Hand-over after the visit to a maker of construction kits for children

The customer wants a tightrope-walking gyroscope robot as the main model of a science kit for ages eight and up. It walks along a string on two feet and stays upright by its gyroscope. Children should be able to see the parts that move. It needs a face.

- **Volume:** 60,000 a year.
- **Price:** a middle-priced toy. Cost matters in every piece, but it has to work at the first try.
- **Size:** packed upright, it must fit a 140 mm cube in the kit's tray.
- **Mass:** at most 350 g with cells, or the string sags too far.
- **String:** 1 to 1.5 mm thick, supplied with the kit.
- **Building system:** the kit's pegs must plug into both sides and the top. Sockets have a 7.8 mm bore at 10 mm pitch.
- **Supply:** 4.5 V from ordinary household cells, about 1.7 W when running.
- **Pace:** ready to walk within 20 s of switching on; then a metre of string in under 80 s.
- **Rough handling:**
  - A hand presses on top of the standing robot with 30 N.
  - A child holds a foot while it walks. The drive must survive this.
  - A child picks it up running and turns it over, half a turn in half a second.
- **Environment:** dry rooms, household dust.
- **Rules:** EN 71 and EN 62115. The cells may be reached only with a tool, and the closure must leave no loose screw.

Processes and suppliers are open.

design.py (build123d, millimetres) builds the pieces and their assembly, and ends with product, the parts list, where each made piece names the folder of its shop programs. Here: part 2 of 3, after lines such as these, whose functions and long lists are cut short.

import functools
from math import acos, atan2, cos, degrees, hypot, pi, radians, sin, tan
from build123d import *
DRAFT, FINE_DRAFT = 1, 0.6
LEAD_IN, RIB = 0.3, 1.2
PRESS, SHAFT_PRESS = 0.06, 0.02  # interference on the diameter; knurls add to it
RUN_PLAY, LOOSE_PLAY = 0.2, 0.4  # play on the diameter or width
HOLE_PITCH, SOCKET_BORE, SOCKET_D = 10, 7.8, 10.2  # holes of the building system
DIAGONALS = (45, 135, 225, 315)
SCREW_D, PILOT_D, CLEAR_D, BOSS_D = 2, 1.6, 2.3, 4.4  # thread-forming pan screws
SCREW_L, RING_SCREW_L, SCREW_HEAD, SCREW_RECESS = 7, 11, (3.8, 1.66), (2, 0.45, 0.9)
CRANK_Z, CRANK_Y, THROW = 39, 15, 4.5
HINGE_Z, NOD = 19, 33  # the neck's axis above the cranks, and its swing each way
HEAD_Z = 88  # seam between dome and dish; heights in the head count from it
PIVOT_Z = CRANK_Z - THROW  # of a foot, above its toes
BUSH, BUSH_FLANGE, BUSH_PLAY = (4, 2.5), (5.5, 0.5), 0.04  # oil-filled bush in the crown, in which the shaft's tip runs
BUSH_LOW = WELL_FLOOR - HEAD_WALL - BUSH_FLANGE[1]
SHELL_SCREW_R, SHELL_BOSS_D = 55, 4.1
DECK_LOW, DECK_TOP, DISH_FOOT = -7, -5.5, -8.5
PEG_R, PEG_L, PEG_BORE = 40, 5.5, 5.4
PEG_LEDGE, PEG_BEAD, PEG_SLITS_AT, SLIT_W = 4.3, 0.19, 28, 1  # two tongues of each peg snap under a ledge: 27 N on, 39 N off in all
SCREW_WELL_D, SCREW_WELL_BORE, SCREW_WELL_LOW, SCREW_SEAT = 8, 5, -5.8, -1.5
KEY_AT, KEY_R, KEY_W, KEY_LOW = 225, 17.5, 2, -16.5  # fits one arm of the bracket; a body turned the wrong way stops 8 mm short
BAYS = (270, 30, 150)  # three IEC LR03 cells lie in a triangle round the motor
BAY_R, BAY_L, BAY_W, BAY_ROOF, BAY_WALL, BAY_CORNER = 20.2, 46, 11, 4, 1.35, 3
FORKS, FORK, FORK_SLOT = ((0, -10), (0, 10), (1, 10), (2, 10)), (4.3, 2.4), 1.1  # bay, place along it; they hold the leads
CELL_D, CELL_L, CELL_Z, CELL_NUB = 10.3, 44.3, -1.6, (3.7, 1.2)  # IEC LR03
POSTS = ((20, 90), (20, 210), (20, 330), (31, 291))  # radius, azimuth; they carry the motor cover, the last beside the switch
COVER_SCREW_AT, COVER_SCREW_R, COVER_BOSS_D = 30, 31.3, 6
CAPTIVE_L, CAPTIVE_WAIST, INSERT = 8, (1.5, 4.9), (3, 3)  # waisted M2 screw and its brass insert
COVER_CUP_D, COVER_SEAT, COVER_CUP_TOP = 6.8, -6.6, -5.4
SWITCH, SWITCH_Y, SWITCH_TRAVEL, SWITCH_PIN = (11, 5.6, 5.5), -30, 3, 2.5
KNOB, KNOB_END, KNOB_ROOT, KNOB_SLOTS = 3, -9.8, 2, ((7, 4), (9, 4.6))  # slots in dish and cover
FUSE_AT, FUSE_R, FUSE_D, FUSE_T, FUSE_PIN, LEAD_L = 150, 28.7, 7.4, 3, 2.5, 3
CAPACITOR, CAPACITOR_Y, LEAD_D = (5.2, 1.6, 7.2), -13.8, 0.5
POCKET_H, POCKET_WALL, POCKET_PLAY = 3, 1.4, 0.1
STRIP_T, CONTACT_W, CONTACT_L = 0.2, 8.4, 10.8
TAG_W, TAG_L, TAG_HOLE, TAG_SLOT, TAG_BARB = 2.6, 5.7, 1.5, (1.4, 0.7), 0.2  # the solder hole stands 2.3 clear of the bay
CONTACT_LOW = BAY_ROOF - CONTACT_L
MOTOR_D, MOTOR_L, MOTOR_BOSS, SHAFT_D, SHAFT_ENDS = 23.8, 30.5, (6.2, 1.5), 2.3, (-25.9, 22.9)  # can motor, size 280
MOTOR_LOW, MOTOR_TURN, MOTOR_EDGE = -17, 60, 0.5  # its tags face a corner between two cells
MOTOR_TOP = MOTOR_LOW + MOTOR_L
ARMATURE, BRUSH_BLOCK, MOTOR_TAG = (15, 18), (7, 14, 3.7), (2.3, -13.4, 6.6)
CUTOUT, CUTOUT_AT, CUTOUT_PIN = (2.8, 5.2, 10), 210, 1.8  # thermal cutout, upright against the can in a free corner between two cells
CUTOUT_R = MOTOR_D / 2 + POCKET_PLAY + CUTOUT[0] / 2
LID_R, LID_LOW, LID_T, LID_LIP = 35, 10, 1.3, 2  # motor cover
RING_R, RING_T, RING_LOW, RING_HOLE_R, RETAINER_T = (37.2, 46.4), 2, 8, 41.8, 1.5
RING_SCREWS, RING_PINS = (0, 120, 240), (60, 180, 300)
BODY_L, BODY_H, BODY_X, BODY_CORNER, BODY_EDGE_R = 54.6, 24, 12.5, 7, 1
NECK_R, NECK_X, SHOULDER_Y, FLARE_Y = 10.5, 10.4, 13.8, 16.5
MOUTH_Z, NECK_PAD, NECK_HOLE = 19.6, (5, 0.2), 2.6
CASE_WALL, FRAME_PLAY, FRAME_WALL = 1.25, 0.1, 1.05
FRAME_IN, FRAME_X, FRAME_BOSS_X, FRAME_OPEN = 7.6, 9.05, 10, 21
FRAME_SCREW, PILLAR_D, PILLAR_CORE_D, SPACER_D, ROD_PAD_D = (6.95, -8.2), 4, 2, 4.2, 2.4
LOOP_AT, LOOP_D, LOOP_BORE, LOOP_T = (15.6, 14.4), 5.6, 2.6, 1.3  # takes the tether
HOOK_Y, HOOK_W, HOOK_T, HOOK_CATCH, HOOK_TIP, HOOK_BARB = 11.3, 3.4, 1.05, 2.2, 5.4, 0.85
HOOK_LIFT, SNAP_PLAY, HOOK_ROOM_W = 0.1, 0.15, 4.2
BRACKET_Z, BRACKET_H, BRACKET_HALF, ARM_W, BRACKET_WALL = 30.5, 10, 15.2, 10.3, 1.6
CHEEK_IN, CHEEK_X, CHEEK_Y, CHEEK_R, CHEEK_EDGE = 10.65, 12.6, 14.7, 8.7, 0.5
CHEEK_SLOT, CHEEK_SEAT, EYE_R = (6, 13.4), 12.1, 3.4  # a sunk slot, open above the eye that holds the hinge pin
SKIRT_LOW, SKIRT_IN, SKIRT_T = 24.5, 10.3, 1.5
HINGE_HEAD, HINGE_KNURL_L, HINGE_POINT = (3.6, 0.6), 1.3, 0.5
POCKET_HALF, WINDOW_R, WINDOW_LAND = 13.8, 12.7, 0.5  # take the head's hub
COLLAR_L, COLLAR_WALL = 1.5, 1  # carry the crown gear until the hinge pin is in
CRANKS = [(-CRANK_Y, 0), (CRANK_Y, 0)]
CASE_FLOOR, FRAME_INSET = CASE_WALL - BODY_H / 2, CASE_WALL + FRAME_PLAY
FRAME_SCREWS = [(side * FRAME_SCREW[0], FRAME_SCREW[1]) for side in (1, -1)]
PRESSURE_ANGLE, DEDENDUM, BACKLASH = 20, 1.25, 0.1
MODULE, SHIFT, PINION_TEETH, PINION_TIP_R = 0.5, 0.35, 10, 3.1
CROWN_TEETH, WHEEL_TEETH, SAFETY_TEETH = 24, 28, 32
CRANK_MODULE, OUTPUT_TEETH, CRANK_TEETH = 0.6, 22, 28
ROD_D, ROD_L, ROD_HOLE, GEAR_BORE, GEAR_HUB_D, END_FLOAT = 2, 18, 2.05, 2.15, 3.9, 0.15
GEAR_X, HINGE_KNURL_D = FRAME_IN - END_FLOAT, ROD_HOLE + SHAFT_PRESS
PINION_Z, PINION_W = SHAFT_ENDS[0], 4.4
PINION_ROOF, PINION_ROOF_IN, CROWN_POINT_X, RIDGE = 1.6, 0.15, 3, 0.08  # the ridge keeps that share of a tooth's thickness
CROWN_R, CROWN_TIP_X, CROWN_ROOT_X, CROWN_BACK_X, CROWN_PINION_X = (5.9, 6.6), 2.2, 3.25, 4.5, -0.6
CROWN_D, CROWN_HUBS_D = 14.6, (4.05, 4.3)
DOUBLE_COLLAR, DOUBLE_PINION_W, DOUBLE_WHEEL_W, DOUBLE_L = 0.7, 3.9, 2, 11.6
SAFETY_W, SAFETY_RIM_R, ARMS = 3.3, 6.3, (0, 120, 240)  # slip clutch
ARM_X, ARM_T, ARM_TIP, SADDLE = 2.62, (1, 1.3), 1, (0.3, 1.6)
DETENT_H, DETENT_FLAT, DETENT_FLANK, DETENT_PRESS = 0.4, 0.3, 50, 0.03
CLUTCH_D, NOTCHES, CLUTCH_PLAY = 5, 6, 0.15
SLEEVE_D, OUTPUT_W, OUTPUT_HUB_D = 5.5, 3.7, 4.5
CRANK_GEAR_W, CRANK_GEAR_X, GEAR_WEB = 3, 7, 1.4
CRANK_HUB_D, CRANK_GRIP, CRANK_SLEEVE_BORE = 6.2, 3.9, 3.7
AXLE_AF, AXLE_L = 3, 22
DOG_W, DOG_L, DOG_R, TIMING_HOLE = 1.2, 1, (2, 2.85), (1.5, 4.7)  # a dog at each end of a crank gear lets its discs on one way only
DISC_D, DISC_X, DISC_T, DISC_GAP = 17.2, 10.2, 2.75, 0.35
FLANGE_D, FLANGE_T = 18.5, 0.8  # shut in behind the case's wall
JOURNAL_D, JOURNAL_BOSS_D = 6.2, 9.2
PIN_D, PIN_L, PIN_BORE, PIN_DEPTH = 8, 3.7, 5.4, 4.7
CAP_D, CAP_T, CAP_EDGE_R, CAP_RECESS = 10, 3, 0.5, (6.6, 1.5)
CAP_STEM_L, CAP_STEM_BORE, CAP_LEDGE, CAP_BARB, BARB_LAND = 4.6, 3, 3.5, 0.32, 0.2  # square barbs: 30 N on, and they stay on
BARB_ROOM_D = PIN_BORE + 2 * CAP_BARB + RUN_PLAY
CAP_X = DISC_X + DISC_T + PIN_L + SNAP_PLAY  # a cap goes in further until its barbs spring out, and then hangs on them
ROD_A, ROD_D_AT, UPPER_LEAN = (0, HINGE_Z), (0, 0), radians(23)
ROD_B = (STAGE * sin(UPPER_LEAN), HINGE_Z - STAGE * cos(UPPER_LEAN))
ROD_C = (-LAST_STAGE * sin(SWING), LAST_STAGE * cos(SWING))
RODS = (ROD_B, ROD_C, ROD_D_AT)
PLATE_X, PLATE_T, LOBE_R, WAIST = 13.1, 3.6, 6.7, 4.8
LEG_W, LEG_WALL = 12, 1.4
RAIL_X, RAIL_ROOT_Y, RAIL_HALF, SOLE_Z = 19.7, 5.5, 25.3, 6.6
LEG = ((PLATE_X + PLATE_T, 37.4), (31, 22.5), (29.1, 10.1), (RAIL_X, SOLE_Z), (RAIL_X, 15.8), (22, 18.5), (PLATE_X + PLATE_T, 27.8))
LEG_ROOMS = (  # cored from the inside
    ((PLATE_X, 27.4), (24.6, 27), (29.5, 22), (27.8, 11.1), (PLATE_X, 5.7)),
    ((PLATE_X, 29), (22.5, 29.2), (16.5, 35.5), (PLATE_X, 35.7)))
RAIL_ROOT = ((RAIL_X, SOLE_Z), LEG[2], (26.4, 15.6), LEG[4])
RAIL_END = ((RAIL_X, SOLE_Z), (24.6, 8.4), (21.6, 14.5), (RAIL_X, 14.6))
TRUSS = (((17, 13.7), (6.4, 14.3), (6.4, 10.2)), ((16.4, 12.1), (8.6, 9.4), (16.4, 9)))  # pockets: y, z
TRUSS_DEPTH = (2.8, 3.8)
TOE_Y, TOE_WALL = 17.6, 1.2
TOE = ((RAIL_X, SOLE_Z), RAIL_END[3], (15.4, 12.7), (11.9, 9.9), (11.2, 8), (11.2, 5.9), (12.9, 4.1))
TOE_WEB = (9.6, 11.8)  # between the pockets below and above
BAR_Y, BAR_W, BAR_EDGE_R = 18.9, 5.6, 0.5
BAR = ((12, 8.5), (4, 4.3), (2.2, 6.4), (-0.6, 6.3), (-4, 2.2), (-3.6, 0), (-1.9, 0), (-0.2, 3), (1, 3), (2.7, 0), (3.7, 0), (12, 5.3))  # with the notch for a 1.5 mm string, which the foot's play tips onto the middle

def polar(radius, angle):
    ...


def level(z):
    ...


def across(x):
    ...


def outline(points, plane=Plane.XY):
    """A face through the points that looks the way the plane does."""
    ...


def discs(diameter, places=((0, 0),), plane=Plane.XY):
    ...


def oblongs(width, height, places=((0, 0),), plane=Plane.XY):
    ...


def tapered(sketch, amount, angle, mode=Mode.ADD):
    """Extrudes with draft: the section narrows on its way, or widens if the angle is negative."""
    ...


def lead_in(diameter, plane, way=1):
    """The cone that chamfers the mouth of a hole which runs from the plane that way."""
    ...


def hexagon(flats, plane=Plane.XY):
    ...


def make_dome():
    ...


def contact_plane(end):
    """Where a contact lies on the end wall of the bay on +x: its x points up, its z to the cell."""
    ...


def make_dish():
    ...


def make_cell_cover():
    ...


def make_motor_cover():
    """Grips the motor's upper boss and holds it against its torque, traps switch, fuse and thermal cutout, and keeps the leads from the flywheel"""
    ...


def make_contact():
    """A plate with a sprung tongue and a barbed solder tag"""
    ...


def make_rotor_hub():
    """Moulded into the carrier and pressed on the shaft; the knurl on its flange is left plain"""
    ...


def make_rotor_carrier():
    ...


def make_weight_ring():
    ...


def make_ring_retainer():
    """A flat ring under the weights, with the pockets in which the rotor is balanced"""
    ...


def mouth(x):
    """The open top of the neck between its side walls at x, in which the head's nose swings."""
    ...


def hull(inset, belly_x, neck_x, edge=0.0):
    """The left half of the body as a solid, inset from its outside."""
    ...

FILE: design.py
def hook_slots(start):
    """Slots in the floor of a case half, from start to its side."""
    places = [(y, CASE_FLOOR + HOOK_LIFT - CASE_WALL) for y in (-HOOK_Y, HOOK_Y)]
    with BuildPart() as slots:
        tapered(oblongs(HOOK_W + LOOSE_PLAY, 2 * CASE_WALL, places, across(start)), BODY_X + 1 - start, -DRAFT)
    return slots.part


def case_half():
    with BuildPart() as half:
        add(hull(0, BODY_X, NECK_X, edge=BODY_EDGE_R))
        extrude(discs(LOOP_D, [LOOP_AT], Plane.YZ), LOOP_T)
        extrude(discs(NECK_PAD[0], [ROD_A], across(NECK_X)), NECK_PAD[1])  # runs on the bracket's cheek
        add(hull(CASE_WALL, BODY_X - CASE_WALL, NECK_X - CASE_WALL), mode=Mode.SUBTRACT)
        add(mouth(NECK_X - CASE_WALL), mode=Mode.SUBTRACT)
        extrude(discs(ROD_PAD_D, [ROD_C, ROD_D_AT], across(NECK_X - CASE_WALL)), BODY_X - NECK_X)  # keep the two lower rods in
        extrude(discs(LOOP_BORE, [LOOP_AT], Plane.YZ), LOOP_T, mode=Mode.SUBTRACT)
        extrude(discs(NECK_HOLE, [ROD_A], Plane.YZ), BODY_X, mode=Mode.SUBTRACT)
        extrude(discs(DISC_D + 2 * DISC_GAP, CRANKS, across(BODY_X)), -CASE_WALL, mode=Mode.SUBTRACT)
    return half.part


def make_left_case():
    rise = tan(radians(DRAFT))
    under = lambda x: CASE_FLOOR + HOOK_LIFT + rise * (x + HOOK_CATCH)
    root = BODY_X - CASE_WALL / 2
    section = [(root, under(root)), (root, under(root) + HOOK_T), (-HOOK_TIP, under(-HOOK_TIP) + HOOK_T), (-HOOK_TIP, under(-HOOK_TIP) + LEAD_IN),
               (-HOOK_CATCH - HOOK_T, under(-HOOK_CATCH) - HOOK_BARB), (-HOOK_CATCH, under(-HOOK_CATCH) - HOOK_BARB), (-HOOK_CATCH, under(-HOOK_CATCH))]
    with BuildPart() as hooks:  # two snap arms reach into the other half
        extrude(outline(section, Plane.XZ), HOOK_Y + HOOK_W, both=True)
        tapered(oblongs(HOOK_W, BODY_H, [(y, CASE_FLOOR) for y in (-HOOK_Y, HOOK_Y)], across(root)), -root - HOOK_TIP, FINE_DRAFT, mode=Mode.INTERSECT)
    with BuildPart() as case:
        add(case_half())
        add(hook_slots(-HOOK_CATCH), mode=Mode.SUBTRACT)
        add(hooks.part)
    return case.part


def make_right_case():
    with BuildPart() as case:
        add(case_half())
        add(hook_slots(HOOK_CATCH - SNAP_PLAY), mode=Mode.SUBTRACT)
        mirror(about=Plane.YZ, mode=Mode.REPLACE)
    return case.part


def frame_opening():
    """The gears show through the open bottom of the frame."""
    with BuildPart() as opening:
        tapered(oblongs(2 * FRAME_OPEN, BODY_H / 2, [(0, -BODY_H / 2)], across(FRAME_IN)), -FRAME_IN, -DRAFT)
    return opening.part


def frame_half(spacer, hub):
    """One side of the gear frame, open at the top and the bottom; the spacer sets one double gear sideways, the collar takes a hub of the crown gear."""
    collar, bore = across(FRAME_IN - COLLAR_L).shift_origin((FRAME_IN - COLLAR_L, *ROD_A)), hub + LOOSE_PLAY
    with BuildPart() as half:
        add(hull(FRAME_INSET, FRAME_X, FRAME_X))
        add(hull(FRAME_INSET + FRAME_WALL, FRAME_IN, FRAME_IN), mode=Mode.SUBTRACT)
        add([mouth(FRAME_IN), frame_opening()], mode=Mode.SUBTRACT)
        extrude(oblongs(HOOK_ROOM_W, 2 * (HOOK_T + HOOK_BARB + LOOSE_PLAY), [(y, CASE_FLOOR) for y in (-HOOK_Y, HOOK_Y)], across(FRAME_IN)), FRAME_X, mode=Mode.SUBTRACT)
        extrude(discs(JOURNAL_BOSS_D, CRANKS, across(FRAME_X)), FRAME_BOSS_X - FRAME_X)
        tapered(discs(SPACER_D, [spacer], across(FRAME_IN)), DOUBLE_L - 2 * GEAR_X, DRAFT)
        extrude(discs(bore + 2 * COLLAR_WALL, plane=collar) - discs(bore, plane=collar), COLLAR_L)
        add(lead_in(bore, collar), mode=Mode.SUBTRACT)
        extrude(discs(JOURNAL_D + RUN_PLAY, CRANKS, Plane.YZ), FRAME_BOSS_X, mode=Mode.SUBTRACT)
        extrude(discs(ROD_HOLE, RODS, Plane.YZ), FRAME_X, mode=Mode.SUBTRACT)
        extrude(discs(GEAR_BORE, [ROD_A], Plane.YZ), FRAME_X, mode=Mode.SUBTRACT)
        add(lead_in(GEAR_BORE, across(FRAME_X).shift_origin((FRAME_X, *ROD_A)), -1), mode=Mode.SUBTRACT)
        for y, z in CRANKS:
            add(lead_in(JOURNAL_D + RUN_PLAY, across(FRAME_BOSS_X).shift_origin((FRAME_BOSS_X, y, z)), -1), mode=Mode.SUBTRACT)
        for y, z in RODS:
            x = FRAME_IN + (DOUBLE_L - 2 * GEAR_X) * ((y, z) == spacer)
            add(lead_in(ROD_HOLE, across(x).shift_origin((x, y, z))), mode=Mode.SUBTRACT)
    return half.part


def make_left_frame():
    with BuildPart() as frame:
        add(frame_half(ROD_C, CROWN_HUBS_D[1]))
        extrude(discs(CLEAR_D, FRAME_SCREWS, across(FRAME_IN)), FRAME_X - FRAME_IN, mode=Mode.SUBTRACT)
    return frame.part


def make_right_frame():
    with BuildPart() as frame:
        add(frame_half(ROD_B, CROWN_HUBS_D[0] - RUN_PLAY))
        # Two pillars reach across to the left half and take its screws
        tapered(discs(PILLAR_D, FRAME_SCREWS, across(-FRAME_IN)), 2 * FRAME_IN, -FINE_DRAFT)
        extrude(discs(PILOT_D, FRAME_SCREWS, across(-FRAME_IN)), SCREW_L, mode=Mode.SUBTRACT)
        tapered(discs(PILLAR_CORE_D, FRAME_SCREWS, across(FRAME_X)), SCREW_L + RIB - FRAME_IN - FRAME_X, FINE_DRAFT, mode=Mode.SUBTRACT)
        mirror(about=Plane.YZ, mode=Mode.REPLACE)
    return frame.part


def cheek_slot(x, window=False):
    """The long slot in a cheek, or only its open part."""
    width, length = CHEEK_SLOT
    with BuildSketch(across(x)) as sketch:
        with Locations((0, HINGE_Z + (length - width) / 2)):
            SlotOverall(length, width, rotation=90)
        if window:
            with Locations(ROD_A):
                Circle(EYE_R, mode=Mode.SUBTRACT)
    return sketch.sketch


def make_bracket():
    base, top, depth = level(BRACKET_Z), level(BRACKET_Z + BRACKET_H), HINGE_Z - CHEEK_R - 1 - BRACKET_Z
    with BuildPart() as yoke:  # two cheeks and the skirts between them
        with BuildSketch(Plane.YZ):
            rise = BRACKET_Z - HINGE_Z
            y, z = polar(CHEEK_R, degrees(atan2(rise, CHEEK_Y) - acos(CHEEK_R / hypot(CHEEK_Y, rise))))
            with BuildLine():
                Polyline((y, HINGE_Z + z), (CHEEK_Y, BRACKET_Z), (-CHEEK_Y, BRACKET_Z), (-y, HINGE_Z + z))
                ThreePointArc((-y, HINGE_Z + z), (0, HINGE_Z - CHEEK_R), (y, HINGE_Z + z))
            make_face()
        extrude(amount=CHEEK_X + 1, both=True)
        tapered(oblongs(2 * CHEEK_X, 4 * BRACKET_HALF, plane=base), depth, FINE_DRAFT, mode=Mode.INTERSECT)
        chamfer([e for f in yoke.faces().sort_by(Axis.X)[:: len(yoke.faces()) - 1] for e in f.edges() if e.center().Z < BRACKET_Z - 1], CHEEK_EDGE)
        between = tapered(oblongs(2 * CHEEK_IN, 4 * BRACKET_HALF, plane=base), depth, -FINE_DRAFT, mode=Mode.PRIVATE)
        skirts = tapered(oblongs(4 * BRACKET_HALF, SKIRT_T, [(0, side * (SKIRT_IN + SKIRT_T / 2)) for side in (1, -1)], level(SKIRT_LOW)), BRACKET_H, -FINE_DRAFT, mode=Mode.PRIVATE)
        add(between - skirts, mode=Mode.SUBTRACT)
        extrude(cheek_slot(0, window=True), CHEEK_X, both=True, mode=Mode.SUBTRACT)
        extrude(discs(ROD_HOLE, [ROD_A], Plane.YZ), CHEEK_X, both=True, mode=Mode.SUBTRACT)
        for side in (1, -1):
            extrude(cheek_slot(side * CHEEK_SEAT), side, mode=Mode.SUBTRACT)
        add(lead_in(ROD_HOLE, across(CHEEK_SEAT).shift_origin((CHEEK_SEAT, *ROD_A)), -1), mode=Mode.SUBTRACT)
    with BuildPart() as bracket:
        with BuildSketch(base) as arms:
            Rectangle(2 * BRACKET_HALF, 2 * BRACKET_HALF)
            for angle in DIAGONALS[:2]:
                SlotCenterToCenter(2 * PEG_R, ARM_W, rotation=angle)
        tapered(arms.sketch, BRACKET_H, FINE_DRAFT)
        with BuildSketch(top) as pocket:  # cored from above; takes the head's hub, and walls shut three arms against its key
            Rectangle(2 * POCKET_HALF, 2 * POCKET_HALF)
            for angle in DIAGONALS[:2]:
                Rectangle(2 * (PEG_R - HOLE_PITCH - SOCKET_BORE / 2 - RIB), ARM_W - 2 * BRACKET_WALL, rotation=angle)
            with PolarLocations(POCKET_HALF + BRACKET_WALL / 2, len(DIAGONALS) - 1, KEY_AT + 90, 270):
                Rectangle(BRACKET_WALL, 2 * ARM_W, mode=Mode.SUBTRACT)
        tapered(pocket.sketch, BRACKET_WALL - BRACKET_H, FINE_DRAFT, mode=Mode.SUBTRACT)
        holes = [polar(radius, angle) for angle in DIAGONALS for radius in (PEG_R, PEG_R - HOLE_PITCH)]
        slope, bore, wide = tan(radians(FINE_DRAFT)), SOCKET_BORE / 2, SOCKET_BORE / 2 + PEG_BEAD + PRESS / 2
        mouth_r, under = bore + slope * PEG_LEDGE, PEG_LEDGE + wide - bore
        section = [(0, 0), (mouth_r + LEAD_IN, 0), (mouth_r, -LEAD_IN), (bore, -PEG_LEDGE), (wide, -under), (wide + slope * (BRACKET_H - under), -BRACKET_H), (0, -BRACKET_H)]
        hole = revolve(outline(section, Plane.XZ), Axis.Z, mode=Mode.PRIVATE)
        with Locations(top), Locations(*holes):
            add(hole, mode=Mode.SUBTRACT)
        extrude(discs(2 * WINDOW_R, plane=base), WINDOW_LAND, mode=Mode.SUBTRACT)
        tapered(discs(2 * WINDOW_R, plane=base.offset(WINDOW_LAND)), BRACKET_WALL - WINDOW_LAND, -40, mode=Mode.SUBTRACT)
        add(yoke.part)
    return bracket.part


def make_hinge_pin():
    """The neck's pivot and the crown gear's rod; it slides in freely until the knurl under its head bites the left cheek. The knurl is left plain"""
    with BuildPart() as pin:
        extrude(discs(ROD_D), -2 * CHEEK_SEAT - HINGE_POINT)
        chamfer(pin.edges().group_by(Axis.Z)[0], HINGE_POINT)
        extrude(discs(HINGE_KNURL_D), -HINGE_KNURL_L)
        extrude(discs(HINGE_HEAD[0]), HINGE_HEAD[1])
    return pin.part


# ---------------------------------------------------------------- Gears; each is built along its own z


def involute(angle):
    return tan(angle) - angle


def half_tooth(teeth, module, shift, radius):
    """Half the angle that a tooth fills at this radius."""
    alpha, pitch = radians(PRESSURE_ANGLE), teeth * module / 2
    thick = module * (pi / 2 + 2 * shift * tan(alpha)) - BACKLASH / 2
    return thick / (2 * pitch) + involute(alpha) - involute(acos(min(1, pitch * cos(alpha) / radius)))


def spur(teeth, module, shift, z, share=1.0, inset=0.0):
    """The outline of a spur gear at height z, with a tooth on +x; share thins its teeth and inset draws them in."""
    pitch = teeth * module / 2
    root, tip = pitch - module * (DEDENDUM - shift), PINION_TIP_R if teeth == PINION_TEETH else pitch + module * (1 + shift)
    low = max(root, pitch * cos(radians(PRESSURE_ANGLE)))
    at = lambda k, side, radius: polar(radius - inset, 360 * k / teeth + side * share * degrees(half_tooth(teeth, module, shift, radius)))
    with BuildSketch(level(z)) as sketch:
        with BuildLine():
            for k in range(teeth):
                for side in (-1, 1):
                    ThreePointArc(at(k, side, low), at(k, side, (low + tip) / 2), at(k, side, tip))
                    if low > root:
                        Line(at(k, side, root), at(k, side, low))
                Line(at(k, -1, tip), at(k, 1, tip))
                Line(at(k, 1, root), at(k + 1, -1, root))
        make_face()
    return sketch.sketch if sketch.sketch.face().normal_at().Z > 0 else Sketch([-sketch.sketch.face()])


def pinion(z):
    return spur(PINION_TEETH, MODULE, SHIFT, z)


def make_pinion():
    """On the motor's lower shaft; each tooth ends in a roof"""
    with BuildPart() as gear:
        loft([spur(PINION_TEETH, MODULE, SHIFT, 0, RIDGE, PINION_ROOF_IN).face(), pinion(PINION_ROOF).face()], ruled=True)
        extrude(pinion(PINION_ROOF), PINION_W - PINION_ROOF)
        extrude(discs(SHAFT_D - SHAFT_PRESS), PINION_W, mode=Mode.SUBTRACT)
        add(lead_in(SHAFT_D - SHAFT_PRESS, level(PINION_W), -1), mode=Mode.SUBTRACT)
    return gear.part


def crown_tooth(radius):
    """Section of a crown tooth at this radius: the rack that fits the pinion there."""
    rolling = radius * PINION_TEETH / CROWN_TEETH
    slope = tan(acos(PINION_TEETH * MODULE / 2 * cos(radians(PRESSURE_ANGLE)) / rolling))
    half = pi * radius / CROWN_TEETH - rolling * half_tooth(PINION_TEETH, MODULE, SHIFT, rolling) - BACKLASH / 2
    tip, root = (half + (z - rolling) * slope for z in (CROWN_TIP_X, CROWN_ROOT_X))
    return outline([(-tip, CROWN_TIP_X), (tip, CROWN_TIP_X), (root, CROWN_ROOT_X), (-root, CROWN_ROOT_X)], across(radius))


def make_crown_gear():
    """Turns the drive through a right angle; each tooth ends in a point at the rim"""
    half = RIDGE * pi * MODULE / 4
    point = outline([(-half / 2, CROWN_POINT_X), (half / 2, CROWN_POINT_X), (half, CROWN_ROOT_X), (-half, CROWN_ROOT_X)], across(CROWN_D / 2 - LEAD_IN / 10))
    with BuildPart() as tooth:
        loft([*(crown_tooth(radius).face() for radius in CROWN_R), point.face()], ruled=True)
    with BuildPart() as gear:
        extrude(discs(CROWN_D, plane=level(CROWN_ROOT_X)), CROWN_BACK_X - CROWN_ROOT_X)
        with PolarLocations(0, CROWN_TEETH):
            add(tooth.part)
        extrude(pinion(CROWN_PINION_X), CROWN_ROOT_X - CROWN_PINION_X)
        tapered(discs(CROWN_HUBS_D[0], plane=level(CROWN_PINION_X)), -GEAR_X - CROWN_PINION_X, DRAFT)
        extrude(discs(CROWN_HUBS_D[1], plane=level(CROWN_BACK_X)), GEAR_X - CROWN_BACK_X)
        extrude(discs(GEAR_BORE), GEAR_X, both=True, mode=Mode.SUBTRACT)
        add(lead_in(GEAR_BORE, level(GEAR_X), -1), mode=Mode.SUBTRACT)
    return gear.part


def make_double_gear():
    back = DOUBLE_PINION_W + DOUBLE_WHEEL_W
    with BuildPart() as gear:
        extrude(discs(GEAR_HUB_D), DOUBLE_COLLAR)
        extrude(pinion(DOUBLE_COLLAR), DOUBLE_PINION_W - DOUBLE_COLLAR)
        extrude(spur(WHEEL_TEETH, MODULE, -SHIFT, DOUBLE_PINION_W), DOUBLE_WHEEL_W)
        tapered(discs(GEAR_HUB_D, plane=level(back)), DOUBLE_L - back, FINE_DRAFT)
        extrude(discs(GEAR_BORE), DOUBLE_L, mode=Mode.SUBTRACT)
    return gear.part


def detent(angle, depth):
    """A blunt wedge that points at the clutch hub's axis from this side."""
    tip, back = CLUTCH_D / 2 - depth, ARM_X + ARM_T[0] / 8
    half = DETENT_FLAT / 2 + (back - tip) / tan(radians(DETENT_FLANK))
    return outline([(tip, DETENT_FLAT / 2), (back, half), (back, -half), (tip, -DETENT_FLAT / 2)]).rotate(Axis.Z, angle)


def make_outer_safety_gear():
    """Rides on three saddles; three spring arms catch in the inner gear's notches, and click over when a foot is held"""
    arm = [(ARM_X, -ARM_TIP), (ARM_X + ARM_T[0], -ARM_TIP), (ARM_X + ARM_T[1], SAFETY_RIM_R), (ARM_X, SAFETY_RIM_R)]
    saddle = oblongs(SADDLE[1] - SADDLE[0], SAFETY_RIM_R, [(sum(SADDLE) / 2, SAFETY_RIM_R / 2 + 1)])
    with BuildPart() as gear:
        extrude(spur(SAFETY_TEETH, MODULE, -SHIFT, 0), SAFETY_W)
        with BuildSketch():
            Circle(SAFETY_RIM_R)
            for angle in ARMS:
                add([outline(arm).rotate(Axis.Z, angle), saddle.rotate(Axis.Z, angle)], mode=Mode.SUBTRACT)
            Circle((CLUTCH_D + CLUTCH_PLAY) / 2)
        extrude(amount=SAFETY_W, mode=Mode.SUBTRACT)
        for angle in ARMS:
            extrude(detent(angle, DETENT_H + DETENT_PRESS), SAFETY_W)
    return gear.part


def make_inner_safety_gear():
    """Drives both crank gears"""
    hub, length = SAFETY_W + CLUTCH_PLAY, 2 * GEAR_X
    with BuildPart() as gear:
        extrude(discs(CLUTCH_D), hub)
        for k in range(NOTCHES):
            extrude(detent(360 * k / NOTCHES, DETENT_H), hub, mode=Mode.SUBTRACT)
        tapered(discs(SLEEVE_D, plane=level(hub)), length - OUTPUT_W - hub, -FINE_DRAFT)
        extrude(spur(OUTPUT_TEETH, CRANK_MODULE, 0, length - OUTPUT_W), OUTPUT_W)
        root = CRANK_MODULE * (OUTPUT_TEETH / 2 - DEDENDUM)
        extrude(discs(2 * (root - RIB), plane=level(length)) - discs(OUTPUT_HUB_D, plane=level(length)), GEAR_WEB - OUTPUT_W, mode=Mode.SUBTRACT)
        extrude(discs(GEAR_BORE), length, mode=Mode.SUBTRACT)
    return gear.part


def make_crank_gear():
    """Its sleeve reaches across to the other disc, so that it can't wander out of mesh; dogs and timing hole lie square to the throw"""
    root, length = CRANK_MODULE * (CRANK_TEETH / 2 - DEDENDUM), 2 * CRANK_GEAR_X
    with BuildPart() as gear:
        extrude(spur(CRANK_TEETH, CRANK_MODULE, 0, 0), -CRANK_GEAR_W)
        extrude(discs(2 * (root - GEAR_WEB), plane=level(-GEAR_WEB)), GEAR_WEB - CRANK_GEAR_W, mode=Mode.SUBTRACT)
        tapered(discs(CRANK_HUB_D, plane=level(-GEAR_WEB)), GEAR_WEB - length, DRAFT)
        extrude(hexagon(AXLE_AF - PRESS), -CRANK_GRIP, mode=Mode.SUBTRACT)
        tapered(discs(CRANK_SLEEVE_BORE, plane=level(-CRANK_GRIP)), CRANK_GRIP - length, -FINE_DRAFT, mode=Mode.SUBTRACT)
        add(lead_in(AXLE_AF, level(-CRANK_GRIP)), mode=Mode.SUBTRACT)
        for z, way in ((0, 1), (-length, -1)):
            extrude(oblongs(DOG_W, DOG_R[1] - DOG_R[0], [(0, sum(DOG_R) / 2)], level(z)), way * DOG_L)
        extrude(discs(TIMING_HOLE[0], [(0, TIMING_HOLE[1])]), -GEAR_WEB, mode=Mode.SUBTRACT)
    return gear.part


def make_crank_axle():
    """A length of hexagon bar, which keys the gear and both discs"""
    with BuildPart() as axle:
        extrude(hexagon(AXLE_AF), AXLE_L / 2, both=True)
    return axle.part


def barb_rooms():
    """The room for a cap's barbs in a crank disc: open to the back under the ledge, and to the front where the journal stands behind it."""
    top = DISC_T + PIN_L
    room, journal = discs(BARB_ROOM_D, [(-THROW, 0)]), discs(JOURNAL_D + RUN_PLAY)
    with BuildPart() as back:
        extrude(room - journal, top - CAP_LEDGE)
    with BuildPart() as front:
        extrude(level(top) * (room & journal), -PIN_DEPTH)
    return back.part, front.part


def make_crank_disc():
    """The journal runs in the frame, the hollow pin carries a foot; the notch in the journal takes a dog of the crank gear."""
    journal_l, mouth_plane = DISC_X - CRANK_GEAR_X, Plane((-THROW, 0, DISC_T + PIN_L))
    with BuildPart() as disc:
        extrude(discs(DISC_D), DISC_T)
        extrude(discs(FLANGE_D), FLANGE_T)
        extrude(discs(JOURNAL_D), -journal_l)
        extrude(discs(PIN_D, [(-THROW, 0)], level(DISC_T)), PIN_L)
        chamfer(disc.edges().group_by(Axis.Z)[0] + disc.edges().group_by(Axis.Z)[-1], LEAD_IN)
        extrude(hexagon(AXLE_AF - PRESS, level(-journal_l)), AXLE_L / 2 + LEAD_IN - CRANK_GEAR_X, mode=Mode.SUBTRACT)
        add(lead_in(AXLE_AF, level(-journal_l)), mode=Mode.SUBTRACT)
        extrude(oblongs(DOG_W + RUN_PLAY, JOURNAL_D, [(0, JOURNAL_D / 2)], level(-journal_l)), DOG_L + RUN_PLAY, mode=Mode.SUBTRACT)
        extrude(discs(PIN_BORE, plane=mouth_plane), -PIN_DEPTH, mode=Mode.SUBTRACT)
        add(lead_in(PIN_BORE, mouth_plane, -1), mode=Mode.SUBTRACT)
        add(barb_rooms(), mode=Mode.SUBTRACT)
    return disc.part


def cap_slits(length):
    """The two slits that part a cap's stem into four fingers, from z = 0 down."""
    with BuildPart() as slits:
        for angle in (0, 90):
            tapered(oblongs(PIN_D, SLIT_W).rotate(Axis.Z, angle), -length, -DRAFT)
    return slits.part


def make_cap():
    """The barbs on its slit stem spring behind the ledge in a crank pin."""
    stem, crest, catch = (PIN_BORE - PRESS) / 2, PIN_BORE / 2 + CAP_BARB, -CAP_LEDGE - SNAP_PLAY
    section = [(0, 0), (stem + LEAD_IN, 0), (stem, -LEAD_IN), (stem, catch), (crest, catch), (crest, catch - BARB_LAND), (stem - POCKET_PLAY, -CAP_STEM_L), (0, -CAP_STEM_L)]
    with BuildPart() as cap:
        extrude(discs(CAP_D), CAP_T)
        fillet(cap.edges().group_by(Axis.Z)[-1], CAP_EDGE_R)
        revolve(outline(section, Plane.XZ), Axis.Z)
        tapered(discs(CAP_RECESS[0], plane=level(CAP_T)), -CAP_RECESS[1], 5, mode=Mode.SUBTRACT)
        tapered(discs(CAP_STEM_BORE), -CAP_STEM_L, -DRAFT, mode=Mode.SUBTRACT)
        add(cap_slits(CAP_STEM_L), mode=Mode.SUBTRACT)
    return cap.part


# ---------------------------------------------------------------- Foot


def lengthwise(y):
    """A cross section of the foot at y; its x and y are the foot's x and z."""
    return Plane.XZ.offset(-y)


def toe_plan():
    """The room of a toe block, seen from above: its inner side leans to the middle's mould half, its end to the outer one."""
    slope, x0, x1 = tan(radians(DRAFT)), BAR[4][0] - 2, LEG[1][0] + 2
    return [(x0, TOE_Y + slope * (RAIL_X - x0)), (x1, TOE_Y - slope * (x1 - RAIL_X)), (x1, RAIL_HALF - slope * (x1 - RAIL_X)), (x0, RAIL_HALF + slope * (RAIL_X - x0))]


def bar_back():
    """The side of a bar that looks at the other one; it has draft."""
    return Plane((BAR[0][0] + 1, BAR_Y, 0), z_dir=(tan(radians(FINE_DRAFT)), 1, 0))

def make_foot():
    rise = tan(radians(DRAFT))
    with BuildPart() as toe:
        extrude(outline(TOE, lengthwise(RAIL_HALF + 1)), RAIL_HALF)
        extrude(outline(toe_plan()), PIVOT_Z, mode=Mode.INTERSECT)
    with BuildPart() as bar:  # reaches to the middle and hooks over the string
        with BuildSketch(lengthwise(BAR_Y)) as hook:
            add(outline(BAR))
            fillet([hook.vertices().sort_by_distance((*BAR[k], 0))[0] for k in (1, 2, 3, 4, 5, 7, 8)], BAR_EDGE_R)
        tapered(hook.sketch, -BAR_W, FINE_DRAFT)
        split(bisect_by=bar_back())
    with BuildPart() as rail:
        loft([outline(RAIL_ROOT, lengthwise(RAIL_ROOT_Y)).face(), outline(RAIL_END, lengthwise(RAIL_HALF)).face()], ruled=True)
        split(bisect_by=Plane((RAIL_X, RAIL_HALF, 0), z_dir=(rise, 1, 0)), keep=Keep.BOTTOM)
        add(toe.part)
        # Truss pockets from the inside, and the two pockets of the toe block.
        for pocket, depth in zip(TRUSS, TRUSS_DEPTH):
            tapered(outline(pocket, across(RAIL_X)), depth, DRAFT, mode=Mode.SUBTRACT)
        middle, width = (TOE_Y + RAIL_HALF) / 2, RAIL_HALF - TOE_Y - 2 * TOE_WALL
        tapered(oblongs(width, HOLE_PITCH, [(middle, TOE_WEB[1] + HOLE_PITCH / 2)], across(RAIL_X)), -HOLE_PITCH, -DRAFT, mode=Mode.SUBTRACT)
        tapered(oblongs(width, HOLE_PITCH, [(middle, TOE_WEB[0] - HOLE_PITCH / 2)], across(TOE[-1][0] + TOE_WALL)), 2 * HOLE_PITCH, -DRAFT, mode=Mode.SUBTRACT)
        add(bar.part)
    with BuildPart() as leg:
        extrude(outline(LEG, Plane.XZ), LEG_W, both=True)
        tapered(oblongs(LEG_W, 4 * PIVOT_Z, plane=across(PLATE_X + PLATE_T)), PIVOT_Z, DRAFT, mode=Mode.INTERSECT)
    with BuildPart() as hollow:  # the leg is open to the inside
        for room in LEG_ROOMS:
            extrude(outline(room, Plane.XZ), LEG_W, both=True)
        tapered(oblongs(LEG_W - 2 * LEG_WALL, 4 * PIVOT_Z, plane=across(PLATE_X)), PIVOT_Z, DRAFT, mode=Mode.INTERSECT)
    with BuildPart() as foot:
        with BuildSketch(across(PLATE_X)) as plate:
            with Locations((0, PIVOT_Z)):
                SlotCenterToCenter(2 * CRANK_Y, 2 * LOBE_R)
            waist_r = (CRANK_Y**2 + WAIST**2 - LOBE_R**2) / (2 * (LOBE_R - WAIST))
            with Locations((0, PIVOT_Z + WAIST + waist_r)):
                Circle(waist_r, mode=Mode.SUBTRACT)
            with Locations((0, PIVOT_Z + LOBE_R)):
                Rectangle(2 * CRANK_Y, LOBE_R - WAIST, mode=Mode.SUBTRACT)
            with Locations((-CRANK_Y, PIVOT_Z), (CRANK_Y, PIVOT_Z)):
                Circle(LOBE_R)
        tapered(plate.sketch, PLATE_T, DRAFT)
        add(leg.part)
        add([rail.part, rail.part.mirror(Plane.XZ)])
        add(hollow.part, mode=Mode.SUBTRACT)
        for y in (-CRANK_Y, CRANK_Y):
            pivot = across(PLATE_X).shift_origin((PLATE_X, y, PIVOT_Z))
            extrude(discs(PIN_D + RUN_PLAY, plane=pivot), PLATE_T, mode=Mode.SUBTRACT)
            add(lead_in(PIN_D + RUN_PLAY, pivot), mode=Mode.SUBTRACT)
    return foot.part


# ---------------------------------------------------------------- Bought parts


def make_motor():
    """Can, bushes and brush block with its two tags."""
    (boss_d, boss_l), (width, reach, height), (x, y, low) = MOTOR_BOSS, BRUSH_BLOCK, MOTOR_TAG
    middle = (0, 0, MOTOR_LOW + MOTOR_L / 2)
    with BuildPart() as motor:
        with Locations(middle):
            Cylinder(MOTOR_D / 2, MOTOR_L)
            chamfer(motor.edges().filter_by(GeomType.CIRCLE), MOTOR_EDGE)
            Cylinder(boss_d / 2, MOTOR_L + 2 * boss_l)
        extrude(oblongs(width, reach, [(0, -reach / 2)], level(MOTOR_TOP)), -height)
        extrude(oblongs(1.2, 0.3, [(x, y), (-x, y)], level(low)), MOTOR_TOP - height - low)
        with Locations(middle):
            Cylinder(ARMATURE[0] / 2 + 0.3, ARMATURE[1] + 0.2, mode=Mode.SUBTRACT)
            Cylinder(SHAFT_D / 2 + 0.02, 2 * MOTOR_L, mode=Mode.SUBTRACT)
    return motor.part


def make_armature():
    with BuildPart() as armature:
        extrude(discs(SHAFT_D, plane=level(SHAFT_ENDS[0])), SHAFT_ENDS[1] - SHAFT_ENDS[0])
        chamfer(armature.edges().filter_by(GeomType.CIRCLE), 0.2)
        with Locations((0, 0, MOTOR_LOW + MOTOR_L / 2)):
            Cylinder(ARMATURE[0] / 2, ARMATURE[1])
    return armature.part


def make_bush():
    """Flanged, with its flange on z = 0."""
    with BuildPart() as bush:
        extrude(discs(BUSH[0]), BUSH[1])
        extrude(discs(BUSH_FLANGE[0]), BUSH_FLANGE[1])
        extrude(discs(SHAFT_D + BUSH_PLAY), BUSH[1], mode=Mode.SUBTRACT)
        add(lead_in(SHAFT_D + BUSH_PLAY, Plane.XY), mode=Mode.SUBTRACT)
    return bush.part


def make_insert():
    with BuildPart() as insert:
        extrude(discs(INSERT[0]) - discs(SCREW_D), -INSERT[1])
    return insert.part


def make_switch():
    with BuildPart() as switch:
        extrude(oblongs(*SWITCH[:2]), SWITCH[2])
        extrude(oblongs(KNOB + SWITCH_TRAVEL, KNOB + POCKET_PLAY), KNOB_ROOT, mode=Mode.SUBTRACT)
        extrude(oblongs(0.6, 1, [(k * SWITCH_PIN, 0) for k in (-1, 0, 1)], level(SWITCH[2])), LEAD_L)
    return switch.part


def make_switch_knob():
    with BuildPart() as knob:
        top = KNOB_ROOT - POCKET_PLAY / 2
        extrude(oblongs(KNOB, KNOB, plane=level(top)), KNOB_END - DECK_TOP - top)
    return knob.part


def make_fuse():
    """A square radial part standing on its edge, with two leads upward."""
    with BuildPart() as fuse:
        extrude(oblongs(FUSE_T, FUSE_D), FUSE_D)
        fillet(fuse.edges().filter_by(Axis.X), 0.8)
        extrude(discs(LEAD_D, [(0, FUSE_PIN), (0, -FUSE_PIN)], level(FUSE_D)), LEAD_L / 2)
    return fuse.part


def make_thermal_cutout():
    """A flat bimetal switch standing on its end, with two leads upward."""
    with BuildPart() as cutout:
        extrude(oblongs(*CUTOUT[:2]), CUTOUT[2])
        extrude(discs(LEAD_D, [(0, CUTOUT_PIN), (0, -CUTOUT_PIN)], level(CUTOUT[2])), LEAD_L / 2)
    return cutout.part


def make_capacitor():
    """A ceramic disc standing on its edge, with two leads up to the motor's tags."""
    diameter, thickness, length = CAPACITOR
    with BuildPart() as capacitor:
        extrude(discs(diameter, [(0, diameter / 2)], Plane.YZ), thickness / 2, both=True)
        extrude(discs(LEAD_D, [(0, MOTOR_TAG[0]), (0, -MOTOR_TAG[0])], level(diameter / 2)), length - diameter / 2)
    return capacitor.part


def make_cell():
    with BuildPart() as cell:
        extrude(discs(CELL_D), CELL_L - CELL_NUB[1])
        chamfer(cell.edges().filter_by(GeomType.CIRCLE), 0.4)
        extrude(discs(CELL_NUB[0]), CELL_L)
    return cell.part


def pan_screw(shank):
    """A pan head with a cross recess on this half section of a shank, which points to -z."""
    (head_d, head_h), (span, width, depth) = SCREW_HEAD, SCREW_RECESS
    with BuildPart() as screw:
        revolve(outline([*shank, (head_d / 2, 0), (head_d / 2, 0.6 * head_h), (head_d / 3, head_h), (0, head_h)], Plane.XZ), Axis.Z)
        with BuildSketch(level(head_h)):
            Rectangle(span, width)
            Rectangle(width, span)
        extrude(amount=-depth, mode=Mode.SUBTRACT)
    return screw.part


def make_screw(length):
    return pan_screw([(0, -length), (0.2, -length), (SCREW_D / 2, PILOT_D - length), (SCREW_D / 2, 0)])


def make_cover_screw():
    """Its waist floats in the cell cover far enough for the thread to leave the insert."""
    r, (waist_d, waist_l) = SCREW_D / 2, CAPTIVE_WAIST
    return pan_screw([(0, -CAPTIVE_L), (r - LEAD_IN, -CAPTIVE_L), (r, LEAD_IN - CAPTIVE_L), (r, -waist_l), (waist_d / 2, -waist_l), (waist_d / 2, 0)])


def make_gear_rod():
    with BuildPart() as rod:
        extrude(discs(ROD_D), ROD_L)
        chamfer(rod.edges().filter_by(GeomType.CIRCLE), 0.2)
    return rod.part


# ---------------------------------------------------------------- Assembly


def on_rod(x, rod, phase=0.0, side=1):
    """A piece's z along the robot's x (or -x), on the axis at rod, turned by phase."""
    return Location((x, rod[0], CRANK_Z + rod[1])) * Rot(0, side * 90, 0) * Rot(0, 0, phase)


def meshed(phase, teeth, rod, other_teeth, other_rod):
    """The phase at which the other gear's gap takes this gear's tooth."""
    toward = degrees(atan2(other_rod[0] - rod[0], rod[1] - other_rod[1]))
    return (toward + 180 + (toward - phase) * teeth / other_teeth + 180 / other_teeth) % 360


SAFETY_PHASE = meshed(0, CRANK_TEETH, CRANKS[0], OUTPUT_TEETH, ROD_D_AT)
LOWER_PHASE = meshed(SAFETY_PHASE, SAFETY_TEETH, ROD_D_AT, PINION_TEETH, ROD_C)
UPPER_PHASE = meshed(LOWER_PHASE, WHEEL_TEETH, ROD_C, PINION_TEETH, ROD_B)
CROWN_PHASE = meshed(UPPER_PHASE, WHEEL_TEETH, ROD_B, PINION_TEETH, ROD_A)
PINION_PHASE = (180 - CROWN_PHASE) * CROWN_TEETH / PINION_TEETH + 180 / PINION_TEETH

if __name__ == "__main__":
    head, body = Location((0, 0, HEAD_Z)), Location((0, 0, CRANK_Z))
    upward, motor_turn = Rot(180, 0, 0), Rot(0, 0, MOTOR_TURN)
    cover_screw_at = polar(COVER_SCREW_R, COVER_SCREW_AT)
    ring, contact, cell, rod = make_weight_ring(), make_contact(), make_cell(), make_gear_rod()
    screw, ring_screw = make_screw(SCREW_L), make_screw(RING_SCREW_L)
    double, crank_gear, axle, disc, cap, foot = make_double_gear(), make_crank_gear(), make_crank_axle(), make_crank_disc(), make_cap(), make_foot()
    assembly = Compound(children=[
        head * make_dish(),  # Dish-1
        head * make_dome(),  # Dome-1
        head * Location((0, 0, BUSH_LOW)) * make_bush(),  # Bush-1
        head * make_cell_cover(),  # Cell cover-1
        head * make_motor_cover(),  # Motor cover-1
        head * motor_turn * make_motor(),  # Motor-1
        head * make_armature(),  # Armature-1
        head * motor_turn * Location((0, CAPACITOR_Y, MOTOR_TAG[2] - CAPACITOR[0] - RUN_PLAY)) * Rot(0, 0, 90) * make_capacitor(),  # Capacitor-1
        head * Location((0, SWITCH_Y, DECK_TOP)) * make_switch(),  # Switch-1
        head * Location((-SWITCH_TRAVEL / 2, SWITCH_Y, DECK_TOP)) * make_switch_knob(),  # Switch knob-1
        head * Rot(0, 0, FUSE_AT) * Location((FUSE_R, 0, DECK_TOP)) * make_fuse(),  # Fuse-1
        head * Rot(0, 0, CUTOUT_AT) * Location((CUTOUT_R, 0, DECK_TOP)) * make_thermal_cutout(),  # Thermal cutout-1
        *[head * Rot(0, 0, a) * Location(contact_plane(end)) * contact for a in BAYS for end in (1, -1)],  # Contact
        *[head * Rot(0, 0, a) * Location((BAY_R, CELL_L / 2, CELL_Z)) * Rot(90, 0, 0) * cell for a in BAYS],  # Cell
        head * make_rotor_hub(),  # Rotor hub-1
        head * make_rotor_carrier(),  # Rotor carrier-1
        *[head * Location((0, 0, RING_LOW + k * RING_T)) * ring for k in (1, 0)],  # Weight ring
        head * Location((0, 0, RING_LOW - RETAINER_T)) * make_ring_retainer(),  # Ring retainer-1
        *[head * Location((*polar(RING_HOLE_R, a), RING_LOW - RETAINER_T)) * upward * ring_screw for a in RING_SCREWS],  # Ring screw
        head * Location((0, 0, PINION_Z)) * Rot(0, 0, PINION_PHASE) * make_pinion(),  # Pinion-1
        *[head * Location((*polar(*post), LID_LOW + LID_T)) * screw for post in POSTS],  # Screw
        *[head * Location((*polar(SHELL_SCREW_R, a), SCREW_SEAT)) * upward * screw for a in DIAGONALS],  # Screw
        head * Location((*cover_screw_at, COVER_SEAT + CAPTIVE_L)) * make_insert(),  # Insert-1
        head * Location((*cover_screw_at, COVER_SEAT)) * upward * make_cover_screw(),  # Cover screw-1
        *[on_rod(FRAME_X, place) * screw for place in FRAME_SCREWS],  # Screw
        body * make_bracket(),  # Bracket-1
        on_rod(CHEEK_SEAT, ROD_A) * make_hinge_pin(),  # Hinge pin-1
        body * make_left_case(),  # Left case-1
        body * make_right_case(),  # Right case-1
        body * make_left_frame(),  # Left frame-1
        body * make_right_frame(),  # Right frame-1
        *[on_rod(-ROD_L / 2, place) * rod for place in RODS],  # Gear rod
        on_rod(0, ROD_A, CROWN_PHASE) * make_crown_gear(),  # Crown gear-1
        on_rod(GEAR_X - DOUBLE_L, ROD_B, UPPER_PHASE) * double,  # Double gear-1
        on_rod(-GEAR_X, ROD_C, LOWER_PHASE) * double,  # Double gear-2
        on_rod(CLUTCH_PLAY - GEAR_X, ROD_D_AT, SAFETY_PHASE) * make_outer_safety_gear(),  # Outer safety gear-1
        on_rod(-GEAR_X, ROD_D_AT, SAFETY_PHASE) * make_inner_safety_gear(),  # Inner safety gear-1
        *[on_rod(0, place) * axle for place in CRANKS],  # Crank axle
        *[on_rod(CRANK_GEAR_X, place) * crank_gear for place in CRANKS],  # Crank gear
        *[on_rod(side * DISC_X, place, side=side) * disc for place in CRANKS for side in (1, -1)],  # Crank disc
        *[on_rod(side * CAP_X, (y, side * THROW), side=side) * cap for y, _ in CRANKS for side in (1, -1)],  # Cap
        Location((0, 0, 2 * THROW)) * foot,  # Foot-1
        Rot(0, 0, 180) * foot,  # Foot-2
    ])

    made = lambda name, material, finish, **more: (name, {"folder": name.lower().replace(" ", "_"), "material": material, "finish": finish, **more})
    BLUE, ORANGE, DARK, GREY, WHITE = "clear #28a4dc plastic", "clear #ff9400 plastic", "#1c343e plastic", "#8d8d92 plastic", "#e6e6e0 plastic"
    MOTOR = "DC motor 280, double 2.3 mm shaft with one end knurled, 4.5 V 6300 rpm, 1.5 A at stall"
    SLIDE_SWITCH = "slide switch SPDT 2 A 12 V DC, 3 mm travel"
    axis_at = lambda place: [0, place[0], CRANK_Z + place[1]]
    hinge = lambda name, place: {"name": name, "type": "hinge", "on": "frame", "moves": name, "at": axis_at(place), "axis": [1, 0, 0]}
    pin_at = lambda side, y: [side * (PLATE_X + PLATE_T / 2), y, CRANK_Z + side * THROW]
    copies = lambda name, *numbers: [f"{name}-{n}" for n in numbers]

    def lead(colour, *points):
        """A 26 AWG lead through these points of the head."""
        ways = [Vector(points[min(k + 1, len(points) - 1)]) - Vector(points[max(k - 1, 0)]) for k in range(len(points))]
        return {"d": 1, "finish": f"{colour} plastic", "through": [["head", [x, y, HEAD_Z + z], list(way.normalized())] for (x, y, z), way in zip(points, ways)]}

    LEAD_Z = CONTACT_LOW + CONTACT_L + TAG_L - TAG_W / 2
    tag = lambda k, end: tuple((Rot(0, 0, BAYS[k]) * Location((BAY_R, end * (contact_plane(1).origin.Y - STRIP_T / 2), LEAD_Z))).position)
    fuse_pin = lambda end: tuple((Rot(0, 0, FUSE_AT) * Location((FUSE_R, end * FUSE_PIN, DECK_TOP + FUSE_D + LEAD_L / 2))).position)
    cutout_pin = lambda end: tuple((Rot(0, 0, CUTOUT_AT) * Location((CUTOUT_R, end * CUTOUT_PIN, DECK_TOP + CUTOUT[2] + LEAD_L / 2))).position)
    switch_pin = lambda k: (k * SWITCH_PIN, SWITCH_Y, DECK_TOP + SWITCH[2] + LEAD_L)
    motor_tag = lambda side: tuple((motor_turn * Location((side * MOTOR_TAG[0], MOTOR_TAG[1], MOTOR_TAG[2] + 1))).position)
    over = lambda k, out, along: tuple((Rot(0, 0, BAYS[k]) * Location((BAY_R + out, along, BAY_ROOF + BAY_WALL + RIB))).position)
    forked = lambda n: [over(FORKS[n][0], 0, FORKS[n][1] + way * FORK[1]) for way in (-1, 0, 1)]

    product = {
        "name": "Tightrope-walking gyroscope robot",
        "yearly": 60000,
        "pieces": dict([
            made("Dish", "PC", ORANGE), made("Dome", "PC", BLUE), made("Cell cover", "PC", "clear #2a5a78 plastic"), made("Motor cover", "ABS", DARK),
            made("Contact", "spring steel", "nickel", flexible=True),
            made("Rotor hub", "brass C260", "brass"), made("Rotor carrier", "ABS", DARK), made("Weight ring", "steel DC01", "zinc steel"), made("Ring retainer", "ABS", DARK),
            made("Pinion", "acetal (POM)", WHITE), made("Crown gear", "acetal (POM)", WHITE), made("Double gear", "acetal (POM)", WHITE),
            made("Outer safety gear", "acetal (POM)", WHITE), made("Inner safety gear", "acetal (POM)", WHITE),
            made("Crank gear", "acetal (POM)", GREY), made("Crank axle", "mild steel S235", "zinc steel"), made("Crank disc", "acetal (POM)", GREY),
            made("Bracket", "ABS", GREY), made("Hinge pin", "bolt steel 23MnB4", "zinc steel"), made("Left case", "PC", BLUE), made("Right case", "PC", BLUE),
            made("Left frame", "PC", BLUE), made("Right frame", "PC", BLUE),
            made("Foot", "ABS", "#f2661e plastic"), made("Cap", "acetal (POM)", "#8fd4e8 plastic"),
            ("Motor", {"bought": MOTOR, "finish": "zinc steel", "grams": 28}),
            ("Armature", {"bought": MOTOR, "finish": "steel", "grams": 14}),
            ("Bush", {"bought": f"oil-filled sintered bronze flanged bush {SHAFT_D} x {BUSH[0]} x {BUSH[1]}", "finish": "bronze", "material": "sintered bronze", "grams": 0.2}),
            ("Capacitor", {"bought": "ceramic capacitor 100 nF 50 V", "finish": "#c88a3c plastic", "grams": 0.1}),
            ("Switch", {"bought": SLIDE_SWITCH, "finish": "zinc steel", "grams": 0.9}),
            ("Switch knob", {"bought": SLIDE_SWITCH, "finish": "black plastic", "grams": 0.1}),
            ("Fuse", {"bought": "resettable PTC fuse 0.7 A hold, 1.4 A trip, 16 V", "finish": "#d8b030 plastic", "grams": 0.3}),
            ("Thermal cutout", {"bought": "miniature bimetal thermal cutout, opens at 65 C, self-resetting, 2 A", "finish": "black plastic", "grams": 0.4}),
            ("Cell", {"bought": "CELL AAA", "grams": 11.5}),
            ("Screw", {"bought": f"TAPPING {SCREW_D}x{SCREW_L}"}),
            ("Cover screw", {"bought": f"captive pan head screw M{SCREW_D}x{CAPTIVE_L}, waisted shank, cross recess", "finish": "zinc steel", "grams": 0.2,
                             "threads": [{"male": True, "d": SCREW_D, "pitch": 0.4, "from": [0, 0, -CAPTIVE_WAIST[1]], "to": [0, 0, -CAPTIVE_L]}]}),
            ("Insert", {"bought": f"INSERT M{SCREW_D}x{INSERT[1]}"}),
            ("Ring screw", {"bought": f"TAPPING {SCREW_D}x{RING_SCREW_L}"}),
            ("Gear rod", {"bought": f"ISO2338 {ROD_D}x{ROD_L}"}),
        ]),
        "bodies": {
            "frame": ["Left case-1"],
            "head": ["Dish-1", "Dome-1", "Cell cover-1", "Motor cover-1", "Motor-1", "Capacitor-1", "Switch-1", "Fuse-1", "Thermal cutout-1", "Bracket-1", "Hinge pin-1",
                     "Bush-1", "Insert-1", "Cover screw-1", *copies("Contact", *range(1, 7)), *copies("Cell", 1, 2, 3), *copies("Screw", *range(1, 9))],
            "flywheel": ["Armature-1", "Pinion-1", "Rotor hub-1", "Rotor carrier-1", "Ring retainer-1", *copies("Weight ring", 1, 2), *copies("Ring screw", 1, 2, 3)],
            "crown gear": ["Crown gear-1"],
            "upper gear": ["Double gear-1"],
            "lower gear": ["Double gear-2"],
            # The two safety gears turn as one body until the clutch slips
            "safety gear": ["Outer safety gear-1", "Inner safety gear-1"],
            "front crank": ["Crank axle-1", "Crank gear-1", *copies("Crank disc", 1, 2), *copies("Cap", 1, 2)],
            "rear crank": ["Crank axle-2", "Crank gear-2", *copies("Crank disc", 3, 4), *copies("Cap", 3, 4)],
            "left foot": ["Foot-1"],
            "right foot": ["Foot-2"],
            "switch": ["Switch knob-1"],
        },
        "joins": [
            ["Rotor carrier-1", "Rotor hub-1", "overmould"], ["Rotor hub-1", "Armature-1", "press"], ["Pinion-1", "Armature-1", "press"],
            ["Bush-1", "Dome-1", "press"], ["Motor-1", "Motor cover-1", "press"], ["Insert-1", "Dish-1", "press"], ["Capacitor-1", "Motor-1", "solder"],
            *[[name, "Dish-1", "press"] for name in copies("Contact", *range(1, 7))],
            *[[f"Crank gear-{n}", f"Crank axle-{n}", "press"] for n in (1, 2)],
            *[[f"Crank disc-{n}", f"Crank axle-{(n + 1) // 2}", "press"] for n in (1, 2, 3, 4)],
            *[[f"Cap-{n}", f"Crank disc-{n}", "snap"] for n in (1, 2, 3, 4)],
            # The head's pegs have ramped beads, which a hand pulls out again; the caps' barbs and the case's hooks are square and stay shut.
            ["Left case-1", "Right case-1", "snap"], ["Bracket-1", "Dish-1", "snap"], ["Hinge pin-1", "Bracket-1", "press"],
        ],
        # Gears, rods and journals are greased; the grease is no piece
        "joints": [
            # The neck swings freely: the spinning flywheel keeps the head up, and at rest it drops onto a shoulder
            {"name": "neck", "type": "hinge", "on": "frame", "moves": "head", "at": axis_at(ROD_A), "axis": [1, 0, 0], "range": [-NOD, NOD], "holds_by": "load"},
            {"name": "flywheel", "type": "hinge", "on": "head", "moves": "flywheel", "at": [0, 0, HEAD_Z], "axis": [0, 0, -1]},
            {**hinge("crown gear", ROD_A), "on": "head"}, hinge("upper gear", ROD_B), hinge("lower gear", ROD_C), hinge("safety gear", ROD_D_AT),
            hinge("front crank", CRANKS[0]), hinge("rear crank", CRANKS[1]),
            {"name": "left foot", "type": "hinge", "on": "front crank", "moves": "left foot", "at": pin_at(1, -CRANK_Y), "axis": [1, 0, 0]},
            {"name": "right foot", "type": "hinge", "on": "front crank", "moves": "right foot", "at": pin_at(-1, -CRANK_Y), "axis": [1, 0, 0]},
            {"name": "switch", "type": "slide", "on": "head", "moves": "switch", "at": [0, SWITCH_Y, HEAD_Z + DECK_TOP], "axis": [1, 0, 0],
             "range": [0, SWITCH_TRAVEL], "holds_by": ["Switch-1", "Switch knob-1"]},
        ],
        "stops": [{"joint": "switch", "at": at, "between": ["Switch knob-1", "Switch-1"]} for at in (0, SWITCH_TRAVEL)]
                 + [{"joint": "neck", "at": at, "between": ["Bracket-1", "Left case-1"]} for at in (-NOD, NOD)],
        "loops": [{"between": [f"{name} foot", "rear crank"], "at": pin_at(side, CRANK_Y), "axis": [1, 0, 0]} for name, side in (("left", 1), ("right", -1))],
        "couples": [
            {"follows": "crown gear", "drive": "flywheel", "ratio": PINION_TEETH / CROWN_TEETH, "between": ["Crown gear-1", "Pinion-1"]},
            # The crown gear lies on the neck's axis, so a nod also rolls the train on, by one degree at the cranks for a full nod; that share is left out
            {"follows": "upper gear", "drive": "crown gear", "ratio": -PINION_TEETH / WHEEL_TEETH, "between": ["Double gear-1", "Crown gear-1"]},
            {"follows": "lower gear", "drive": "upper gear", "ratio": -PINION_TEETH / WHEEL_TEETH, "between": ["Double gear-2", "Double gear-1"]},
            {"follows": "safety gear", "drive": "lower gear", "ratio": -PINION_TEETH / SAFETY_TEETH, "between": ["Outer safety gear-1", "Double gear-2"]},
            {"follows": "front crank", "drive": "safety gear", "ratio": -OUTPUT_TEETH / CRANK_TEETH, "between": ["Crank gear-1", "Inner safety gear-1"]},
            {"follows": "rear crank", "drive": "safety gear", "ratio": -OUTPUT_TEETH / CRANK_TEETH, "between": ["Crank gear-2", "Inner safety gear-1"]},
        ],
        # On fresh cells: 3,200 rpm and 0.06 N m s after 15 s, 4,300 rpm in the end; the cranks then make 56 turns of 18 mm a minute.
        "drives": [{"joint": "flywheel", "by": ["Motor-1", "Armature-1"], "rated": 0.002, "peak": 0.006, "speed": 4300 * 6}],
        "balances": True,  # by the flywheel alone; it doesn't stand at rest
        # Supply: one rail, 4.5 V from three LR03 cells in series; 0.4 A running, 1.2 A at the start (cells and fuse add 0.9 ohm).
        # The fuse holds through the run-up and trips on a short; in a stall, the thermal cutout opens when the motor's can reaches 65 C.
        # Cell plus - fuse - thermal cutout - slide switch - motor - cell minus, in 26 AWG; 100 nF across the brushes. The switch is the only stop by hand; there is no board, sensor or brake.
        "cables": [
            lead("black", tag(0, 1), tag(1, -1)),
            lead("black", tag(2, 1), tag(0, -1)),
            lead("red", tag(2, -1), over(2, 6, -12), fuse_pin(-1)),
            lead("red", fuse_pin(1), over(2, 4.5, 3), *forked(3), over(2, -4, 15.5), over(2, -8.5, 13.5), cutout_pin(-1)),
            lead("red", cutout_pin(1), over(0, -8.5, -13.5), over(0, -4, -15.5), *forked(0), over(0, 4.5, -2), switch_pin(0)),
            lead("red", switch_pin(1), over(0, 4.5, 3), *forked(1), over(0, -4, 15.5), over(0, -8.5, 13.5), motor_tag(-1)),
            lead("black", motor_tag(1), over(1, -6, -9), over(1, -1, 0), *forked(2), tag(1, 1)),
        ],
        # The leads are soldered to the tags before the motor cover goes on; the crown gear lies in the frame's collars until the hinge pin is in.
        # Timing: the right discs stand in a nest with their pins down, so that both timing holes point to the rear; the inner safety gear goes in last and locks that.
        # The rotor is spun before it is fitted, and trimmed with putty to 1.4 g mm (G 6.3); the putty is no piece
        # The dome centres itself on the shaft, within the play of its lip, before its screws are tightened.
        "order": [
            {"put": ["Right frame-1"]},
            {"put": copies("Gear rod", 1, 2, 3), "from": [1, 0, 0], "travel": 25},
            {"put": ["Outer safety gear-1"], "from": [1, 0, 0], "travel": 25},
            {"put": ["Double gear-2"], "from": [1, 0, 0], "travel": 25},
            {"put": ["Double gear-1"], "from": [1, 0, 0], "travel": 25},
            {"put": ["Crown gear-1"], "from": [1, 0, 0], "travel": 25},
            {"put": copies("Crank disc", 2, 4), "from": [-1, 0, 0], "travel": 15},
            *[step for n in (1, 2) for step in (
                {"group": f"crankshaft {n}", "steps": [{"put": [f"Crank axle-{n}"]}, {"put": [f"Crank gear-{n}"], "from": [1, 0, 0], "travel": 15}]},
                {"put": [f"@crankshaft {n}"], "from": [1, 0, 0], "travel": 30})],
            {"put": ["Inner safety gear-1"], "from": [1, 0, 0], "travel": 25},
            {"put": ["Left frame-1"], "from": [1, 0, 0], "travel": 20},
            {"put": copies("Screw", 9, 10), "from": [1, 0, 0], "travel": 15},
            {"put": copies("Crank disc", 1, 3), "from": [1, 0, 0], "travel": 15},
            {"put": ["Left case-1"], "from": [1, 0, 0], "travel": 30},
            {"put": ["Right case-1"], "from": [-1, 0, 0], "travel": 25},
            {"put": ["Bracket-1"], "from": [0, 0, 1], "travel": 30},
            {"put": ["Hinge pin-1"], "from": [1, 0, 0], "travel": 30},
